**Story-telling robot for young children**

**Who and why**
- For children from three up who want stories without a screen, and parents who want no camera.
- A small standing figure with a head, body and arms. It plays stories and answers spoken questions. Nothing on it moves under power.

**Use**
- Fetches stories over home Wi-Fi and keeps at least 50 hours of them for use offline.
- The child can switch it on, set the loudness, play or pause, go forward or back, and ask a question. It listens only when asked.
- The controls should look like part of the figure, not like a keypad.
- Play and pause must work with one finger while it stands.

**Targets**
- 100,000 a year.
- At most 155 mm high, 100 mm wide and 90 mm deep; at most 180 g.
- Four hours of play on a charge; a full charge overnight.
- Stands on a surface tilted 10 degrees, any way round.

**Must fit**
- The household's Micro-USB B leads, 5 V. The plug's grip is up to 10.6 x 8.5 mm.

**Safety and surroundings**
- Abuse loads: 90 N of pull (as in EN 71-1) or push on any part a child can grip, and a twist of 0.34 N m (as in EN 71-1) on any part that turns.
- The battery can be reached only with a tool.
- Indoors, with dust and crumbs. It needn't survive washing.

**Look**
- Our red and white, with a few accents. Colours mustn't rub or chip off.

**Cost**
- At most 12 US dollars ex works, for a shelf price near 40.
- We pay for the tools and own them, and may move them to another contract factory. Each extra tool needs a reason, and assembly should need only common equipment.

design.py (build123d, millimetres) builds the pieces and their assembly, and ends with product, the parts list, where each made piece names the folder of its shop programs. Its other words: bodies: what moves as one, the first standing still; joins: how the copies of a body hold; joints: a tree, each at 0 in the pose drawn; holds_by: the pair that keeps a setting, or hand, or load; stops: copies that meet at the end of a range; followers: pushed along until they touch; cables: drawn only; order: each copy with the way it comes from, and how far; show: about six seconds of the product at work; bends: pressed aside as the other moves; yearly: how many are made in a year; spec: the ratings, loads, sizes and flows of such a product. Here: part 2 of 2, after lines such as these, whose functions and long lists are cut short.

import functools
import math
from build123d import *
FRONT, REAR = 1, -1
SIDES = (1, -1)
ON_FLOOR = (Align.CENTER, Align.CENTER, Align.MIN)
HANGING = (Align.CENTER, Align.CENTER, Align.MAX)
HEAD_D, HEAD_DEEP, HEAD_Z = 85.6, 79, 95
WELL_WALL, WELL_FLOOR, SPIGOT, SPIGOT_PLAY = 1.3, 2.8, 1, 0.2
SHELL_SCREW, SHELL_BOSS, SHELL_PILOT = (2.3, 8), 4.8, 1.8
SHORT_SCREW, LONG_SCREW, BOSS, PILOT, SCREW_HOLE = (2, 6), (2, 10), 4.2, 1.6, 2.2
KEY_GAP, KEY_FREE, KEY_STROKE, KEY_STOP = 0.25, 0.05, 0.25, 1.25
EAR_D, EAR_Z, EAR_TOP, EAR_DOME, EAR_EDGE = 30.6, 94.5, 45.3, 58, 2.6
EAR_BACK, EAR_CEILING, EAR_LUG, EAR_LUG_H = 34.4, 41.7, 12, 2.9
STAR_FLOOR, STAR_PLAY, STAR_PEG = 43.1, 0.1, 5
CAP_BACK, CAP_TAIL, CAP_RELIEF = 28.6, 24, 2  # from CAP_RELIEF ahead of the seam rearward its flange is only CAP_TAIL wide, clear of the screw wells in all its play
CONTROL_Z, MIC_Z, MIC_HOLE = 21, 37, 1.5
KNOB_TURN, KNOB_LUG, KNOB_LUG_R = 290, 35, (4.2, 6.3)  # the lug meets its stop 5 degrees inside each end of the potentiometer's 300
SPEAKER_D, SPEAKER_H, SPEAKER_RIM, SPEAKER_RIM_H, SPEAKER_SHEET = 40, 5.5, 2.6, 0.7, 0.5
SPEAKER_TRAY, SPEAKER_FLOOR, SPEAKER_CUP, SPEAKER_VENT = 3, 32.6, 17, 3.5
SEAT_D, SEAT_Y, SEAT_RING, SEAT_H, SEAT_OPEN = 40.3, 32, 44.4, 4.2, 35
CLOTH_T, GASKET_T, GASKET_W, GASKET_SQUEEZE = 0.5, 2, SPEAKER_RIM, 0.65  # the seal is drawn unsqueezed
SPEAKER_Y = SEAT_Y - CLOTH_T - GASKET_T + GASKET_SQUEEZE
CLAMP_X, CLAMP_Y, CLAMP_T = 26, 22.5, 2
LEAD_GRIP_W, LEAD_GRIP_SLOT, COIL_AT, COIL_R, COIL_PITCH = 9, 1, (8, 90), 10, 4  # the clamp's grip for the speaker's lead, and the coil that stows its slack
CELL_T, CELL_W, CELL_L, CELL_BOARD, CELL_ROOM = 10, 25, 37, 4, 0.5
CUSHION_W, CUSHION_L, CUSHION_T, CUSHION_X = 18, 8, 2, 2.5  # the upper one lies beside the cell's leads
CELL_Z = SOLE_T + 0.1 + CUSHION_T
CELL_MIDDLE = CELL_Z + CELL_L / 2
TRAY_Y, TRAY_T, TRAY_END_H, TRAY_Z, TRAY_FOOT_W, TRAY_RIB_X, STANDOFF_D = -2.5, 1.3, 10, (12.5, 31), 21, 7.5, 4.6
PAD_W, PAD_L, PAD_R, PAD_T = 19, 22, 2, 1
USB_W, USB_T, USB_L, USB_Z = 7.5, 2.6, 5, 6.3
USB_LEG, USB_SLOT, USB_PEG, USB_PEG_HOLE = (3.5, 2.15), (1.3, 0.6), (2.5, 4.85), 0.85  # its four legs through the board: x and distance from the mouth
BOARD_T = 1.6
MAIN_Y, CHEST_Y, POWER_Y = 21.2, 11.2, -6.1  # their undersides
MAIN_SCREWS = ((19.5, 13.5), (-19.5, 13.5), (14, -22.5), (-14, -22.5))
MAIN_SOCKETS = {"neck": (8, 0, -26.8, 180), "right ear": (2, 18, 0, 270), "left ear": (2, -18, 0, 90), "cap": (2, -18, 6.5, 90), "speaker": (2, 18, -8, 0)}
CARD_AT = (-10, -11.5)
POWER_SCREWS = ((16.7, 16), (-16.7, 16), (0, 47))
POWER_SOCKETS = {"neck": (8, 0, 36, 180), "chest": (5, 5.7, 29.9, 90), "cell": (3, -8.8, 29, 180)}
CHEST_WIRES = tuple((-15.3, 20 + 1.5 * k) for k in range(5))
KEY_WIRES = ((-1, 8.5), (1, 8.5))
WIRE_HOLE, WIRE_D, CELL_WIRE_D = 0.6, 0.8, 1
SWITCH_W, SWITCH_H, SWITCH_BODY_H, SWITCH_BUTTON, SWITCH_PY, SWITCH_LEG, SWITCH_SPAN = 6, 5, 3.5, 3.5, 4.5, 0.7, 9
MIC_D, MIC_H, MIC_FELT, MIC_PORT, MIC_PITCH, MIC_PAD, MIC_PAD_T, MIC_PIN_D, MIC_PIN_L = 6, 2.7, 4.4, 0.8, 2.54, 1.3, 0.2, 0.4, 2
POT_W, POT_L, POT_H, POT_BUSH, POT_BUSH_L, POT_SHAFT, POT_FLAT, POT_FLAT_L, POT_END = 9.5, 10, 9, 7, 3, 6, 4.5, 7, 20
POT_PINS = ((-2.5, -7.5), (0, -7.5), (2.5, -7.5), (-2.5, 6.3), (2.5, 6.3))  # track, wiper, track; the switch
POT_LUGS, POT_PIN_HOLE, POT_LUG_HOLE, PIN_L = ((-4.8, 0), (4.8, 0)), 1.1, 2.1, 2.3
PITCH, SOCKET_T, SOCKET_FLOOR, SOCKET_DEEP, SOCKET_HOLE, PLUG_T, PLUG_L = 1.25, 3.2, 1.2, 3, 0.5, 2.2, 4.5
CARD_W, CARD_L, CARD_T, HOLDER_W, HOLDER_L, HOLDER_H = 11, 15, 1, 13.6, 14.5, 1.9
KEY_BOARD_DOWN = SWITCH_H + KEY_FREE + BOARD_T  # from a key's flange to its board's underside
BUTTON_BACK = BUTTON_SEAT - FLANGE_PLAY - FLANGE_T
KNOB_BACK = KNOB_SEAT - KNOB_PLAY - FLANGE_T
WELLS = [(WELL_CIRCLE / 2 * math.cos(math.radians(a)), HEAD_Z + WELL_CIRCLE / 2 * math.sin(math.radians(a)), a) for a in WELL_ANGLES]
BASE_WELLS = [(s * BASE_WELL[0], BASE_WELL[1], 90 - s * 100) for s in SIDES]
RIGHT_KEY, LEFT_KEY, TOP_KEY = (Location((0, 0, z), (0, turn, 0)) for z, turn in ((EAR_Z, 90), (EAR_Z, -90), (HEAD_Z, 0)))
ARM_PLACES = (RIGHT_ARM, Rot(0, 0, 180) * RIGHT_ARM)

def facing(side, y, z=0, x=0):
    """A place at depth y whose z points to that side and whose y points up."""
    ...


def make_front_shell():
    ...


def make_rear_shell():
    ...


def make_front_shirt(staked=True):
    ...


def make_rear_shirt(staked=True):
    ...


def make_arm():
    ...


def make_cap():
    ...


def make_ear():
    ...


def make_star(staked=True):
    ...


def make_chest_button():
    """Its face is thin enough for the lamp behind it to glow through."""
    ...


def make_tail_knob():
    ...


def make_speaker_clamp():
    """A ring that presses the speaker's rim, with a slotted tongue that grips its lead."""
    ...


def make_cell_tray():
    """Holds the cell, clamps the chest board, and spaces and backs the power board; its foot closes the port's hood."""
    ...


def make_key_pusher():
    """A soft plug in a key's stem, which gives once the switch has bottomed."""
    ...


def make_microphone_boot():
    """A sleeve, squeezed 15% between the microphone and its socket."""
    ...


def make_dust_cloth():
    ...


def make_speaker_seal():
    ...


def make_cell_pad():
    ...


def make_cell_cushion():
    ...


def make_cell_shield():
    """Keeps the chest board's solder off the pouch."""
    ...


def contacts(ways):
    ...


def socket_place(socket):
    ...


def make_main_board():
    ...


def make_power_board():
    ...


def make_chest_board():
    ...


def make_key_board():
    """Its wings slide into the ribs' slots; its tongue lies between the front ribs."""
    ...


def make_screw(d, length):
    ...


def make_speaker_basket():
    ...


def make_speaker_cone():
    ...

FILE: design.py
def make_speaker_rim():
    with BuildPart() as rim:
        Cylinder(SPEAKER_D / 2, SPEAKER_RIM_H, align=HANGING)
        Cylinder(SPEAKER_D / 2 - SPEAKER_RIM, SPEAKER_RIM_H, align=HANGING, mode=Mode.SUBTRACT)
    return rim.part


SPEAKER_PADS = [(s * SPEAKER_CUP * 0.1, -(SPEAKER_FLOOR + SPEAKER_CUP) / 4, -SPEAKER_TRAY - SPEAKER_SHEET - 0.8) for s in (-1, 1)]


def make_speaker_terminals():
    with BuildPart() as terminals:
        with Locations((0, SPEAKER_PADS[0][1], -SPEAKER_TRAY - SPEAKER_SHEET)):
            Box(SPEAKER_CUP * 0.38, (SPEAKER_FLOOR - SPEAKER_CUP) / 2 - 0.6, 0.6, align=HANGING)
        with Locations(*SPEAKER_PADS):
            Cylinder(SPEAKER_CUP * 0.08, 0.2, align=ON_FLOOR)  # solder
    return terminals.part


def make_cell():
    with BuildPart() as cell:
        Box(CELL_W, CELL_L - CELL_BOARD, CELL_T, align=(Align.CENTER, Align.MIN, Align.MIN))
        fillet(cell.edges().filter_by(Axis.Y), CELL_T * 0.3)  # the folded sides
        chamfer(cell.faces().sort_by(Axis.Y)[0].edges(), 0.4)
    return cell.part


def make_cell_protection():
    with BuildPart() as taped:
        with Locations((0, CELL_L - CELL_BOARD / 2, CELL_T / 2)):
            Box(CELL_W - 1.5, CELL_BOARD, CELL_T * 0.8)
        fillet(taped.edges().filter_by(Axis.X), CELL_T * 0.12)
    return taped.part


def make_switch_body():
    side = SWITCH_W / 2
    with BuildPart() as body:
        Box(SWITCH_W, SWITCH_W, SWITCH_BODY_H - 0.4, align=ON_FLOOR)
        with Locations((0, 0, SWITCH_BODY_H)):
            Box(SWITCH_W - 0.3, SWITCH_W - 0.3, 0.4, align=HANGING)  # the steel cover
            with GridLocations(0.76 * SWITCH_W, 0.76 * SWITCH_W, 2, 2):
                Cylinder(0.07 * SWITCH_W, 0.2, align=ON_FLOOR)  # the pegs that rivet it on
            Cylinder(SWITCH_BUTTON / 2 + 0.1, 2.6, mode=Mode.SUBTRACT)
        for s in SIDES:
            with BuildSketch(Plane.XZ.offset(s * SWITCH_PY / 2)):
                with BuildLine():
                    Polyline((side - 0.3, 1), (side - 0.3, 1.3), (side + 0.7, 1.3), (side + 0.7, 0.3), (SWITCH_SPAN / 2, 0.3), (SWITCH_SPAN / 2, 0), (side + 0.4, 0), (side + 0.4, 1), close=True)
                make_face()
                mirror(about=Plane.YZ)
            extrude(amount=SWITCH_LEG / 2, both=True)
    return body.part


def make_switch_plunger():
    with BuildPart() as plunger:
        with Locations((0, 0, SWITCH_H)):
            Cylinder(SWITCH_BUTTON / 2, SWITCH_H - SWITCH_BODY_H + 0.8, align=HANGING)
        chamfer(plunger.faces().sort_by(Axis.Z)[-1].edges(), 0.15)
    return plunger.part


def make_microphone_can():
    with BuildPart() as can:
        Cylinder(MIC_D / 2, MIC_H, align=ON_FLOOR)
        fillet(can.edges().group_by(Axis.Z)[-1], 0.25)
        fillet(can.edges().group_by(Axis.Z)[0], 0.15)  # the edge is rolled over the board
        Cylinder(MIC_D / 2 - 0.6, 0.2, align=ON_FLOOR, mode=Mode.SUBTRACT)
        with Locations((0, 0, 0.2)):
            Cylinder(MIC_D / 2 - 0.2, MIC_H - 0.4, align=ON_FLOOR, mode=Mode.SUBTRACT)
        with Locations((0, 0, MIC_H)):
            Cylinder(MIC_PORT / 2, 1, mode=Mode.SUBTRACT)
    return can.part


def make_microphone_cloth():
    with BuildPart() as cloth:
        with Locations((0, 0, MIC_H)):
            Cylinder(MIC_FELT / 2, 0.2, align=ON_FLOOR)
    return cloth.part


def make_microphone_back():
    with BuildPart() as back:
        with Locations((0, 0, 0.2)):
            Cylinder(MIC_D / 2 - 0.2, 0.4, align=ON_FLOOR)
    return back.part


def make_microphone_pins():
    with BuildPart() as pins:
        with Locations((-MIC_PITCH / 2, 0, 0.2), (MIC_PITCH / 2, 0, 0.2)):
            Cylinder(MIC_PAD / 2, MIC_PAD_T + 0.2, align=HANGING)
            Cylinder(MIC_PIN_D / 2, MIC_PIN_L + 0.2, align=HANGING)
        with Locations((MIC_PITCH / 2, 0, 0.2)):  # the track that joins ground to the can
            Box(MIC_D / 2 - 0.6 - MIC_PITCH / 2, MIC_PAD / 2, 0.05, align=(Align.MIN, Align.CENTER, Align.MAX))
    return pins.part


def make_potentiometer_body():
    with BuildPart() as body:
        Box(POT_W, POT_L, POT_H, align=ON_FLOOR)
        fillet(body.edges().filter_by(Axis.Z), 0.8)
        with Locations((0, 0, POT_H)):
            Cylinder(POT_BUSH / 2, POT_BUSH_L, align=ON_FLOOR)
            Cylinder(POT_SHAFT / 2 + 0.04, 2 * POT_BUSH_L + 4, mode=Mode.SUBTRACT)
        for x, y in POT_PINS:
            with Locations((x, y, -PIN_L)):
                Box(0.8, 0.4, PIN_L + 3, align=ON_FLOOR)
            with Locations((x, y / 2, 2.6)):
                Box(0.8, abs(y), 0.4, align=ON_FLOOR)
        with Locations(*[(x, y, -PIN_L) for x, y in POT_LUGS]):  # holding lugs of the front plate
            Box(0.8, 1.8, PIN_L + POT_H, align=ON_FLOOR)
    return body.part


def make_potentiometer_shaft():
    with BuildPart() as shaft:
        with Locations((0, 0, POT_END)):
            Cylinder(POT_SHAFT / 2, POT_END - POT_H + POT_BUSH_L + 1.9, align=HANGING)
        chamfer(shaft.edges().sort_by(Axis.Z)[-1], 0.5)
        with Locations((0, POT_FLAT - POT_SHAFT / 2, POT_END)):
            Box(POT_SHAFT, POT_SHAFT, POT_FLAT_L, align=(Align.CENTER, Align.MIN, Align.MAX), mode=Mode.SUBTRACT)
    return shaft.part


def plug_seat(side_entry):
    """Where a plug's nose lies in its socket."""
    return Location((0, -1.5, SOCKET_T / 2), (90, 0, 0)) if side_entry else Pos(0, 0, SOCKET_FLOOR)


def make_socket(ways, side_entry=False):
    wide = (ways - 1) * PITCH
    with BuildPart() as socket:
        with Locations(plug_seat(side_entry)):
            with Locations((0, 0, SOCKET_DEEP)):
                Box(wide + 3, SOCKET_T, SOCKET_DEEP + (2.5 if side_entry else SOCKET_FLOOR), align=HANGING)
            Box(wide + 1.8, PLUG_T, SOCKET_DEEP, align=ON_FLOOR, mode=Mode.SUBTRACT)
            with Locations((0, PLUG_T / 2)):  # the key's slot
                Box(wide, PLUG_T, SOCKET_DEEP, align=ON_FLOOR, mode=Mode.SUBTRACT)
            with Locations(*[(x, 0) for x in contacts(ways)]):
                Box(0.32, 0.32, 2.2, align=ON_FLOOR)
        with Locations(*[(x, 0) for x in contacts(ways)]):
            Box(0.32, 0.32, PIN_L, align=HANGING)
    return socket.part


def make_plug(ways):
    wide = (ways - 1) * PITCH
    with BuildPart() as plug:
        Box(wide + 1.83, PLUG_T + 0.03, PLUG_L, align=ON_FLOOR)
        chamfer(plug.faces().sort_by(Axis.Z)[0].edges(), 0.2)
        with Locations((0, PLUG_T / 2, 0.5)):  # the key
            Box(wide - 0.2, 0.8, PLUG_L - 0.5, align=ON_FLOOR)
        with Locations((0, 0, PLUG_L)):  # the grip
            Box(wide + 3, PLUG_T + 0.03, 0.8, align=HANGING)
        with Locations(*[(x, 0) for x in contacts(ways)]):
            Box(0.34, 0.34, 2.5, align=ON_FLOOR, mode=Mode.SUBTRACT)
    return plug.part


def make_usb_socket():
    """Its mouth lies at y = 0."""
    with BuildPart() as socket:
        with BuildSketch(Plane.XZ) as shell:
            Rectangle(USB_W, USB_T, align=(Align.CENTER, Align.MIN))
            chamfer(shell.vertices().group_by(Axis.Y)[0], 0.8)
        extrude(amount=-USB_L)
        for (x, y), size in ((USB_LEG, (0.25, 0.8)), (USB_PEG, (0.6, 0.3))):  # the legs that go through the board
            with Locations((x, y, USB_T / 2), (-x, y, USB_T / 2)):
                Box(*size, USB_T / 2 + BOARD_T + 0.3, align=HANGING)
        with BuildSketch(Plane.XZ) as mouth:  # Micro-USB B: 6.9 x 1.85
            with Locations((0, USB_T / 2)):
                Rectangle(6.9, 1.85)
            chamfer(mouth.vertices().group_by(Axis.Y)[0], 0.7)
        extrude(amount=-4.2, mode=Mode.SUBTRACT)
        with Locations((0, 4.2, USB_T / 2 + 0.3)):  # the tongue
            Box(5, 3, 0.6, align=(Align.CENTER, Align.MAX, Align.CENTER))
    return socket.part


def make_card_holder():
    """For a microSD card, 15 x 11 x 1, under a hinged lid."""
    with BuildPart() as holder:
        Box(HOLDER_W, HOLDER_L, HOLDER_H, align=ON_FLOOR)
        with Locations((0, 0.6 - HOLDER_L / 2, 0.6)):
            Box(CARD_W + 0.1, CARD_L, CARD_T - 0.02, align=(Align.CENTER, Align.MIN, Align.MIN), mode=Mode.SUBTRACT)
        with Locations((0, HOLDER_L / 2, 1)):
            Box(CARD_W - 3, 8, HOLDER_H, align=ON_FLOOR, mode=Mode.SUBTRACT)
    return holder.part


def make_card():
    with BuildPart() as card:
        with BuildSketch():
            w = CARD_W / 2
            Polygon((-w, 0), (w - 1.3, 0), (w - 1.3, 5), (w, 6.3), (w, CARD_L), (-w, CARD_L), align=None)
        extrude(amount=CARD_T)
    return card.part


# Places

MAIN = facing(REAR, MAIN_Y, HEAD_Z)
POWER = facing(REAR, POWER_Y)
CHEST = facing(FRONT, CHEST_Y)
SPEAKER = facing(REAR, -SPEAKER_Y, HEAD_Z)
POT = POWER * Pos(0, CONTROL_Z, BOARD_T)
MIC = CHEST * Pos(0, MIC_Z, BOARD_T + MIC_PAD_T)
CELL = facing(FRONT, TRAY_Y + PAD_T, CELL_Z)
EARS = [Plane((s * EAR_BACK, 0, EAR_Z), x_dir=(0, s, 0), z_dir=(s, 0, 0)).location for s in SIDES]
KEY_BOARDS = [key * Pos(0, 0, back - KEY_BOARD_DOWN) for key, back in ((RIGHT_KEY, EAR_BACK), (LEFT_KEY, EAR_BACK), (TOP_KEY, CAP_BACK))]
SWITCHES = [*[place * Pos(0, 0, BOARD_T) for place in KEY_BOARDS], CHEST * Pos(0, CONTROL_Z, BOARD_T)]
CUSHIONS = [Pos(x, TRAY_Y + PAD_T + CELL_T / 2, z) for x, z in ((0, CELL_Z - CUSHION_T), (CUSHION_X, CELL_Z + CELL_L))]
HOLDER = MAIN * Pos(*CARD_AT, BOARD_T) * Rot(0, 0, 90)
MAIN_PLUGS = {name: MAIN * socket_place(s) * plug_seat(False) for name, s in MAIN_SOCKETS.items()}
POWER_PLUGS = {name: POWER * socket_place(s) * plug_seat(True) for name, s in POWER_SOCKETS.items()}
PAIRS = ("right ear", "left ear", "cap", "speaker")

if __name__ == "__main__":
    arm, ear, star, key_board = make_arm(), make_ear(), make_star(), make_key_board()
    switch_body, switch_plunger, pusher, cushion = make_switch_body(), make_switch_plunger(), make_key_pusher(), make_cell_cushion()
    shell_screw, short_screw, long_screw = make_screw(*SHELL_SCREW), make_screw(*SHORT_SCREW), make_screw(*LONG_SCREW)
    pair_socket, pair_plug, neck_plug = make_socket(2), make_plug(2), make_plug(MAIN_SOCKETS["neck"][0])
    assembly = Compound(children=[
        Location() * make_front_shell(),  # Front shell-1
        Location() * make_rear_shell(),  # Rear shell-1
        Location() * make_front_shirt(),  # Front shirt-1
        Location() * make_rear_shirt(),  # Rear shirt-1
        *[place * arm for place in ARM_PLACES],  # Arm
        TOP_KEY * Pos(0, 0, CAP_BACK) * make_cap(),  # Cap-1
        *[place * ear for place in EARS],  # Ear
        *[place * Pos(0, 0, STAR_FLOOR - EAR_BACK) * star for place in EARS],  # Star
        facing(FRONT, BUTTON_BACK, CONTROL_Z) * make_chest_button(),  # Chest button-1
        *[place * Pos(0, 0, SWITCH_H + KEY_FREE) * pusher for place in SWITCHES],  # Key pusher
        facing(REAR, -KNOB_BACK, CONTROL_Z) * make_tail_knob(),  # Tail knob-1
        facing(FRONT, -SEAT_Y, HEAD_Z) * make_dust_cloth(),  # Dust cloth-1
        facing(FRONT, CLOTH_T - SEAT_Y, HEAD_Z) * make_speaker_seal(),  # Speaker seal-1
        SPEAKER * make_speaker_basket(),  # Speaker basket-1
        SPEAKER * make_speaker_cone(),  # Speaker cone-1
        SPEAKER * make_speaker_rim(),  # Speaker rim-1
        SPEAKER * make_speaker_terminals(),  # Speaker terminals-1
        facing(REAR, -CLAMP_Y, HEAD_Z) * make_speaker_clamp(),  # Speaker clamp-1
        facing(FRONT, TRAY_Y) * make_cell_tray(),  # Cell tray-1
        facing(FRONT, TRAY_Y, CELL_MIDDLE) * make_cell_pad(),  # Cell pad-1
        facing(FRONT, TRAY_Y + PAD_T + CELL_T, CELL_MIDDLE) * make_cell_shield(),  # Cell shield-1
        *[place * cushion for place in CUSHIONS],  # Cell cushion
        CELL * make_cell(),  # Cell-1
        CELL * make_cell_protection(),  # Cell protection-1
        MAIN * make_main_board(),  # Main board-1
        POWER * make_power_board(),  # Power board-1
        CHEST * make_chest_board(),  # Chest board-1
        *[place * key_board for place in KEY_BOARDS],  # Key board
        *[place * switch_body for place in SWITCHES],  # Switch body
        *[place * switch_plunger for place in SWITCHES],  # Switch plunger
        MIC * make_microphone_can(),  # Microphone can-1
        MIC * make_microphone_cloth(),  # Microphone cloth-1
        MIC * make_microphone_back(),  # Microphone back-1
        MIC * make_microphone_pins(),  # Microphone pins-1
        CHEST * Pos(0, MIC_Z, BOARD_T) * make_microphone_boot(),  # Microphone boot-1
        POT * make_potentiometer_body(),  # Potentiometer body-1
        POT * make_potentiometer_shaft(),  # Potentiometer shaft-1
        POWER * Pos(0, USB_Z, BOARD_T) * make_usb_socket(),  # USB socket-1
        HOLDER * make_card_holder(),  # Card holder-1
        HOLDER * Pos(0, 0.6 - HOLDER_L / 2, 0.59) * make_card(),  # Memory card-1
        *[MAIN * socket_place(MAIN_SOCKETS[name]) * pair_socket for name in PAIRS],  # Pair socket
        MAIN * socket_place(MAIN_SOCKETS["neck"]) * make_socket(MAIN_SOCKETS["neck"][0]),  # Upper neck socket-1
        POWER * socket_place(POWER_SOCKETS["neck"]) * make_socket(POWER_SOCKETS["neck"][0], True),  # Lower neck socket-1
        POWER * socket_place(POWER_SOCKETS["chest"]) * make_socket(POWER_SOCKETS["chest"][0], True),  # Chest socket-1
        POWER * socket_place(POWER_SOCKETS["cell"]) * make_socket(3, True),  # Cell socket-1
        *[MAIN_PLUGS[name] * pair_plug for name in PAIRS],  # Pair plug
        *[plugs["neck"] * neck_plug for plugs in (MAIN_PLUGS, POWER_PLUGS)],  # Neck plug
        POWER_PLUGS["chest"] * make_plug(POWER_SOCKETS["chest"][0]),  # Chest plug-1
        POWER_PLUGS["cell"] * make_plug(3),  # Cell plug-1
        *[facing(REAR, -WELL_FLOOR, z, x) * shell_screw for x, z, _ in WELLS + BASE_WELLS],  # Shell screw
        *[MAIN * Pos(x, y, BOARD_T) * short_screw for x, y in MAIN_SCREWS],  # Short screw
        *[facing(FRONT, CLAMP_T - CLAMP_Y, HEAD_Z, s * CLAMP_X) * short_screw for s in SIDES],  # Short screw
        *[POWER * Pos(x, y, BOARD_T) * long_screw for x, y in POWER_SCREWS],  # Long screw
    ])


def wire(colour, corners, d=WIRE_D):
    """A wire that runs straight from corner to corner, each rounded to three diameters and a little."""
    points = [Vector(c) for c in corners]
    ways = [(b - a).normalized() for a, b in zip(points, points[1:])]
    through = [(points[0], ways[0])]
    for corner, before, after in zip(points[1:], ways, ways[1:]):
        back = 3.4 * d * math.tan(math.radians(before.get_angle(after)) / 2)
        through += [(corner - before * back, before), (corner + after * back, after)]
    through.append((points[-1], ways[-1]))
    return {"d": d, "finish": f"{colour} plastic", "through": [["frame", [round(v, 2) for v in at], [round(v, 3) for v in way]] for at, way in through]}


def entries(plug, ways):
    """Where the wires enter a plug, from contact 1 on."""
    return [(plug * Pos(x, 0, PLUG_L)).position for x in contacts(ways)]


def harness():
    wires = []
    colours = ("red", "black", "orange", "yellow", "green", "white", "grey", "blue")
    for colour, low, high in zip(colours, entries(POWER_PLUGS["neck"], len(colours)), entries(MAIN_PLUGS["neck"], len(colours))):
        wires.append(wire(colour, [low, (low.X, low.Y, 43), (low.X, -10.3, 45.5), (low.X, -10.3, 48.8), (low.X, -5.5, 55.2), (low.X, -2, high.Z), high]))
    for colour, (x, z), end in zip(("black", *colours[4:]), CHEST_WIRES, entries(POWER_PLUGS["chest"], len(CHEST_WIRES))):
        wires.append(wire(colour, [(-x, CHEST_Y, z), (-x, 9, z), (-x, 1.5, end.Z), (-x, end.Y, end.Z), end]))
    for colour, end in zip(("red", "black", "white"), entries(POWER_PLUGS["cell"], 3)):
        y, top = TRAY_Y + PAD_T + CELL_T / 2, CELL_Z + CELL_L
        wires.append(wire(colour, [(end.X, y, top), (end.X, y, top + 3.6), (end.X, end.Y, top + 3.6), end], CELL_WIRE_D))
    for name, place, s in zip(PAIRS, KEY_BOARDS, SIDES):
        pads = [(place * Pos(x, y)).position for x, y in KEY_WIRES]
        for colour, pad, end in zip(("white", "black"), pads, entries(MAIN_PLUGS[name], 2)):
            wires.append(wire(colour, [pad, (s * 24, pad.Y, pad.Z), (s * 24, 1, pad.Z), (end.X, 1, end.Z), end]))
    for colour, (x, y), end in zip(("white", "black"), KEY_WIRES, entries(MAIN_PLUGS["cap"], 2)):
        pad = (KEY_BOARDS[2] * Pos(x, y)).position
        wires.append(wire(colour, [pad, (pad.X, pad.Y, 111), (pad.X, -x, end.Z + 3), (end.X, -x, end.Z), end]))
    # the speaker's lead is 170 long, so that it is plugged in with the shells side by side; its slack is a coil that draws back as they close
    for colour, at, end, s in zip(("red", "black"), SPEAKER_PADS, entries(MAIN_PLUGS["speaker"], 2), SIDES):
        pad, y = (SPEAKER * Pos(*at)).position, -13 + s * WIRE_D * 0.75
        turns = [math.radians(a) for a in range(-60, 700, 45)]
        coil = [(COIL_AT[0] + COIL_R * math.cos(t), y + COIL_PITCH * t / math.tau, COIL_AT[1] + COIL_R * math.sin(t)) for t in turns]
        wires.append(wire(colour, [pad, (pad.X, y - 1, pad.Z), *coil, (end.X, y + 13, end.Z), end]))
    return wires


def moulded(folder, colour, material="ABS", **more):
    return {"folder": folder, "material": material, "finish": colour, **more}


def bought(name, material, finish, grams, **more):
    return {"bought": name, "material": material, "finish": finish, "grams": grams, **more}


def copies(name, first, last):
    return [f"{name}-{k}" for k in range(first, last + 1)]


def put(names, way, travel):
    return {"put": [names] if isinstance(names, str) else names, "from": list(way), "travel": travel}


WHITE, RED, GREY, YELLOW = "#f4f4f2 plastic", "#ea1f2e plastic", "#c9c9c9 plastic", "#f4ec22 plastic"
LOUDSPEAKER = "small loudspeaker 40 x 5.5, 8 ohm, 1 W"
POUCH = "lithium polymer pouch cell 102535, 3.7 V, 0.8 Ah, 10 x 25 x 37, with protection board and 10k thermistor"
TACT = "tactile switch 6 x 6 x 5, surface mount, 3.5 N"
ELECTRET = "electret microphone capsule 6 x 2.7, pins, -42 dB"
VOLUME = "PCB potentiometer 9 mm with rotary switch 1 A, 10k linear, D shaft 6 mm"
AHEAD, BEHIND, DOWN = (0, 1, 0), (0, -1, 0), (0, 0, -1)
PULL, TWIST = 90, 0.34  # N and N m
# each key: its name, its copies and the way it is pressed; in the order of SWITCHES
KEYS = (("right ear", ["Ear-1", "Star-1", "Key pusher-1"], (-1, 0, 0)), ("left ear", ["Ear-2", "Star-2", "Key pusher-2"], (1, 0, 0)),
        ("cap", ["Cap-1", "Key pusher-3"], DOWN), ("chest button", ["Chest button-1", "Key pusher-4"], BEHIND))
PLUGGED = [*zip(copies("Pair socket", 1, 4), copies("Pair plug", 1, 4)), ("Upper neck socket-1", "Neck plug-1"),
           ("Lower neck socket-1", "Neck plug-2"), ("Chest socket-1", "Chest plug-1"), ("Cell socket-1", "Cell plug-1")]

product = {
    "name": "Story-telling robot",
    "yearly": 100000,
    "pieces": {
        "Front shell": moulded("front_shell", WHITE),
        "Rear shell": moulded("rear_shell", WHITE),
        "Front shirt": moulded("front_shirt", RED, set=True),
        "Rear shirt": moulded("rear_shirt", RED, set=True),
        "Arm": moulded("arm", GREY),
        "Cap": moulded("cap", RED),
        "Ear": moulded("ear", RED),
        "Star": moulded("star", YELLOW, set=True),
        "Chest button": moulded("chest_button", RED),
        "Tail knob": moulded("tail_knob", WHITE),
        "Speaker clamp": moulded("speaker_clamp", WHITE),
        "Cell tray": moulded("cell_tray", WHITE),
        "Microphone boot": moulded("microphone_boot", "black rubber", "silicone"),
        "Key pusher": moulded("key_pusher", "white rubber", "silicone"),
        "Dust cloth": {"folder": "dust_cloth", "material": "fabric", "finish": "black fabric"},
        "Speaker seal": {"folder": "speaker_seal", "material": "foam", "finish": "black foam"},
        "Cell pad": {"folder": "cell_pad", "material": "foam", "finish": "black foam"},
        "Cell cushion": {"folder": "cell_cushion", "material": "foam", "finish": "black foam"},
        "Cell shield": {"folder": "cell_shield", "material": "PC", "finish": "black plastic"},
        **{f"{name} board": {"folder": f"{name.lower()}_board", "material": "FR4", "finish": "green"} for name in ("Main", "Power", "Chest", "Key")},
        "Speaker basket": bought(LOUDSPEAKER, "zinc steel", "zinc steel", 10.3),
        "Speaker cone": bought(LOUDSPEAKER, "paper or polyester film", "black", 0.32, flexible=True),
        "Speaker rim": bought(LOUDSPEAKER, "grey board", "grey", 0.18),
        "Speaker terminals": bought(LOUDSPEAKER, "epoxy board with solder pads", "green", 0.074),
        "Cell": bought(POUCH, "cell in aluminium foil", "aluminium", 16),
        "Cell protection": bought(POUCH, "polyimide tape over a board", "yellow", 0.9),
        "Switch body": bought(TACT, "pa6", "black plastic", 0.25),
        "Switch plunger": bought(TACT, "pom", "grey plastic", 0.034),
        "Microphone can": bought(ELECTRET, "aluminium", "aluminium", 0.16),
        "Microphone cloth": bought(ELECTRET, "polyester cloth", "black", 0.001),
        "Microphone back": bought(ELECTRET, "glass epoxy board", "green", 0.09),
        "Microphone pins": bought(ELECTRET, "tinned copper", "tin", 0.008),
        "Potentiometer body": bought(VOLUME, "zinc steel", "zinc steel", 3.4),
        "Potentiometer shaft": bought(VOLUME, "aluminium", "aluminium", 1.1),
        "USB socket": bought("Micro-USB B socket, four legs through the board, 5 V 1.8 A", "stainless steel", "nickel", 0.25),
        "Card holder": bought("microSD card holder, hinged lid", "stainless steel", "nickel", 0.5),
        "Memory card": bought("microSD card 8 GB", "epoxy", "black plastic", 0.25),
        "Pair socket": bought("board socket 1.25 mm, 2 ways, upright, 1 A", "pa6", "ivory plastic", 0.06),
        "Upper neck socket": bought("board socket 1.25 mm, 8 ways, upright, 1 A", "pa6", "ivory plastic", 0.18),
        "Lower neck socket": bought("board socket 1.25 mm, 8 ways, side entry, 1 A", "pa6", "ivory plastic", 0.23),
        "Chest socket": bought("board socket 1.25 mm, 5 ways, side entry, 1 A", "pa6", "ivory plastic", 0.15),
        "Cell socket": bought("board socket 1.25 mm, 3 ways, side entry, 1 A", "pa6", "ivory plastic", 0.11),
        **{f"{name} plug": bought(f"keyed crimp plug 1.25 mm, {ways} ways, 1 A", "pa6", "ivory plastic", 0.025 * ways) for name, ways in (("Pair", 2), ("Cell", 3), ("Chest", 5), ("Neck", 8))},
        **{name: {"bought": f"TAPPING {d}x{length}"} for name, (d, length) in (("Shell screw", SHELL_SCREW), ("Short screw", SHORT_SCREW), ("Long screw", LONG_SCREW))},
    },
    "bodies": {
        "frame": ["Front shell-1"],
        "tail": ["Tail knob-1", "Potentiometer shaft-1"],
        **{name: parts for name, parts, _ in KEYS},
        **{f"{key[0]} switch": [f"Switch plunger-{k}"] for k, key in enumerate(KEYS, 1)},
    },
    "joins": [
        ["Front shirt-1", "Front shell-1", "stake"], ["Rear shirt-1", "Rear shell-1", "stake"],
        ["Star-1", "Ear-1", "stake"], ["Star-2", "Ear-2", "stake"],
        *[[parts[-1], parts[0], "press"] for _, parts, _ in KEYS],  # each pusher is squeezed between the prongs of its stem
        ["Cell pad-1", "Cell tray-1", "glue"], ["Cell-1", "Cell pad-1", "glue"], ["Cell shield-1", "Cell-1", "glue"],  # all self-adhesive
        ["Cell cushion-1", "Cell-1", "glue"], ["Cell cushion-2", "Cell protection-1", "glue"],  # likewise
        ["Cell protection-1", "Cell-1", "glue"],  # welded to the cell's tabs and taped on by its maker
        ["Microphone boot-1", "Microphone can-1", "press"], ["Microphone cloth-1", "Microphone can-1", "glue"],
        ["Memory card-1", "Card holder-1", "press"],
        *[[f"Switch body-{k}", f"Key board-{k}", "solder"] for k in (1, 2, 3)],
        *[[part, "Chest board-1", "solder"] for part in ("Switch body-4", "Microphone pins-1")],
        *[[part, "Main board-1", "solder"] for part in ("Card holder-1", *[socket for socket, _ in PLUGGED[:5]])],
        *[[part, "Power board-1", "solder"] for part in ("Potentiometer body-1", "USB socket-1", *[socket for socket, _ in PLUGGED[5:]])],
        *[[plug, socket, "press"] for socket, plug in PLUGGED],  # each held by its contacts and a small friction catch
    ],
    "joints": [
        {"name": "tail", "type": "hinge", "on": "frame", "moves": "tail", "at": [0, -KNOB_BACK, CONTROL_Z], "axis": AHEAD, "range": [0, KNOB_TURN],
         "holds_by": ["Potentiometer body-1", "Potentiometer shaft-1"]},
        *[{"name": name, "type": "slide", "on": "frame", "moves": name, "at": (place * Pos(0, 0, SWITCH_H + KEY_FREE)).position, "axis": way, "range": [0, KEY_STOP], "holds_by": "hand"}
          for (name, _, way), place in zip(KEYS, SWITCHES)],
        *[{"name": f"{name} switch", "type": "slide", "on": "frame", "moves": f"{name} switch", "at": (place * Pos(0, 0, SWITCH_H)).position, "axis": way, "range": [0, KEY_STROKE]}
          for (name, _, way), place in zip(KEYS, SWITCHES)],
    ],
    "followers": [{"joint": f"{name} switch", "between": [f"Switch plunger-{k}", parts[-1]], "toward": -1} for k, (name, parts, _) in enumerate(KEYS, 1)],
    "bends": [[f"Key pusher-{k}", f"Switch plunger-{k}"] for k in range(1, len(KEYS) + 1)],
    "stops": [
        *[{"joint": "tail", "at": end, "between": ["Tail knob-1", "Rear shell-1"]} for end in (0, KNOB_TURN)],
        *[{"joint": name, "at": 0, "between": [parts[0], "Front shell-1"]} for name, parts, _ in KEYS],
        *[{"joint": name, "at": KEY_STOP, "between": [parts[0], stop]} for (name, parts, _), stop in zip(KEYS, 3 * ["Front shell-1"] + ["Chest board-1"])],
    ],
    # Rails: VBUS, 5 V and 1 A at most from the Micro-USB socket, feeds the 0.25 A charger and, through a diode, the player.
    # VBAT, 3.7 V and 0.7 A at most from the protected cell (red plus, black minus, white thermistor), passes a 0.75 A resetting fuse.
    # A transistor parts it from the player while VBUS is there, so the charger sees the cell alone and ends its charge.
    # VSW, either of them behind the tail's switch, 0.7 A at most, climbs the neck (red; black is ground) to the amplifier and the regulator on the main board.
    # The processor measures it, warns at 3.6 V and sleeps at 3.45 V; a supervisor stops the regulator under 3.08 V.
    # 3V3, 0.35 A at most from that regulator, feeds processor, card and microphone amplifier, and returns down the neck (orange) to the potentiometer.
    # Volume (yellow) and talk (green) climb the neck to the processor, and the microphone's own pair (blue, grey) to its amplifier.
    # Charger and processor both light the lamp in the chest button (white). Talk, lamp and microphone go on by the chest harness.
    # Each key board reaches a processor input by its own pair, the speaker the amplifier's bridge by another. There is no motor, brake or fan.
    # Wires end in plugs, or are soldered to the speaker's pads and through holes in key and chest boards.
    "cables": harness(),
    "order": [
        put("Front shell-1", BEHIND, 10),
        put("Front shirt-1", AHEAD, 30),
        {"group": "button", "steps": [{"put": ["Chest button-1"]}, put("Key pusher-4", BEHIND, 10)]},
        put("@button", BEHIND, 30),
        {"group": "chest", "steps": [{"put": ["Chest board-1"]}, put(["Switch body-4", "Switch plunger-4"], AHEAD, 10),
                                     put([f"Microphone {part}-1" for part in ("can", "cloth", "back", "pins")], AHEAD, 10), put("Microphone boot-1", AHEAD, 10)]},
        put("@chest", BEHIND, 30),
        {"group": "cell", "steps": [{"put": ["Cell tray-1"]}, put("Cell pad-1", AHEAD, 15), put(["Cell-1", "Cell protection-1"], AHEAD, 15), put("Cell shield-1", AHEAD, 15),
                                    put("Cell cushion-1", DOWN, 10), put("Cell cushion-2", AHEAD, 15)]},
        put("@cell", BEHIND, 25),
        put(copies("Arm", 1, 2), BEHIND, 15),
        {"group": "power", "steps": [{"put": ["Power board-1"]}, put(["USB socket-1", *[socket for socket, _ in PLUGGED[5:]]], BEHIND, 10),
                                     put(["Potentiometer body-1", "Potentiometer shaft-1"], BEHIND, 10)]},
        put("@power", BEHIND, 15),
        put(copies("Long screw", 1, 3), BEHIND, 25),
        {"group": "main", "steps": [{"put": ["Main board-1"]}, put(["Card holder-1", *[socket for socket, _ in PLUGGED[:5]]], BEHIND, 10), put("Memory card-1", (-1, 0, 0), 16)]},
        put("@main", BEHIND, 35),

        put(copies("Short screw", 1, 4), BEHIND, 35),
        *[step for k in (1, 2, 3) for step in (
            {"group": f"key board {k}", "steps": [{"put": [f"Key board-{k}"]}, put([f"Switch body-{k}", f"Switch plunger-{k}"], [-v for v in KEYS[k - 1][2]], 10)]},
            put(f"@key board {k}", BEHIND, 20))],
        put([*copies("Pair plug", 1, 3), "Neck plug-1"], BEHIND, 25),
        {"put": ["Chest plug-1"], "path": [[SOCKET_DEEP + 0.2, 0, 0], [0, -15, 0]]},
        {"put": ["Neck plug-2", "Cell plug-1"], "path": [[0, 0, SOCKET_DEEP + 0.2], [0, -15, 0]]},
        *[step for k, s in enumerate(SIDES, 1) for step in (
            {"group": f"ear {k}", "steps": [{"put": [f"Ear-{k}"]}, put(f"Star-{k}", (s, 0, 0), 10), put(f"Key pusher-{k}", (-s, 0, 0), 10)]}, put(f"@ear {k}", BEHIND, 25))],
        {"group": "cap", "steps": [{"put": ["Cap-1"]}, put("Key pusher-3", DOWN, 10)]},
        put("@cap", BEHIND, 30),
        {"group": "back", "steps": [
            {"put": ["Rear shell-1"]}, put("Tail knob-1", BEHIND, 15), put("Rear shirt-1", BEHIND, 30), put("Dust cloth-1", AHEAD, 40), put("Speaker seal-1", AHEAD, 40),
            put(["Speaker basket-1", "Speaker cone-1", "Speaker rim-1", "Speaker terminals-1"], AHEAD, 40), put("Speaker clamp-1", AHEAD, 40),
            put(copies("Short screw", 5, 6), AHEAD, 35)]},
        put("Pair plug-4", BEHIND, 25),  # the speaker's, with the shells side by side
        put("@back", BEHIND, 40),  # knob and shaft both turned to off
        put(copies("Shell screw", 1, 6), BEHIND, 40),
    ],
    "show": [
        {"move": {"tail": 200}, "seconds": 1.5},  # on, and louder
        *[{"move": {name: to}, "seconds": 0.35} for name in ("cap", "right ear", "left ear") for to in (KEY_STOP, 0)],  # play, next, back
        {"move": {"chest button": KEY_STOP}, "seconds": 0.8}, {"move": {"chest button": 0}, "seconds": 0.4},  # talk
        {"move": {"tail": 0}, "seconds": 1.2},
    ],
    "spec": {
        "size": [2 * EAR_TOP, HEAD_DEEP, 140],
        "grams": 160,
        "volts": 3.7, "watts": 0.6, "run_hours": 4,
        "loads": [  # a toy's abuse tests
            {"joint": "tail", "newton_metres": TWIST},
            *[{"on": part, "newtons": PULL, "way": way} for part, way in (
                ("Arm-1", (1, 0, 0)), ("Tail knob-1", AHEAD), *[(parts[0], way) for _, parts, way in KEYS])],
        ],
    },
}
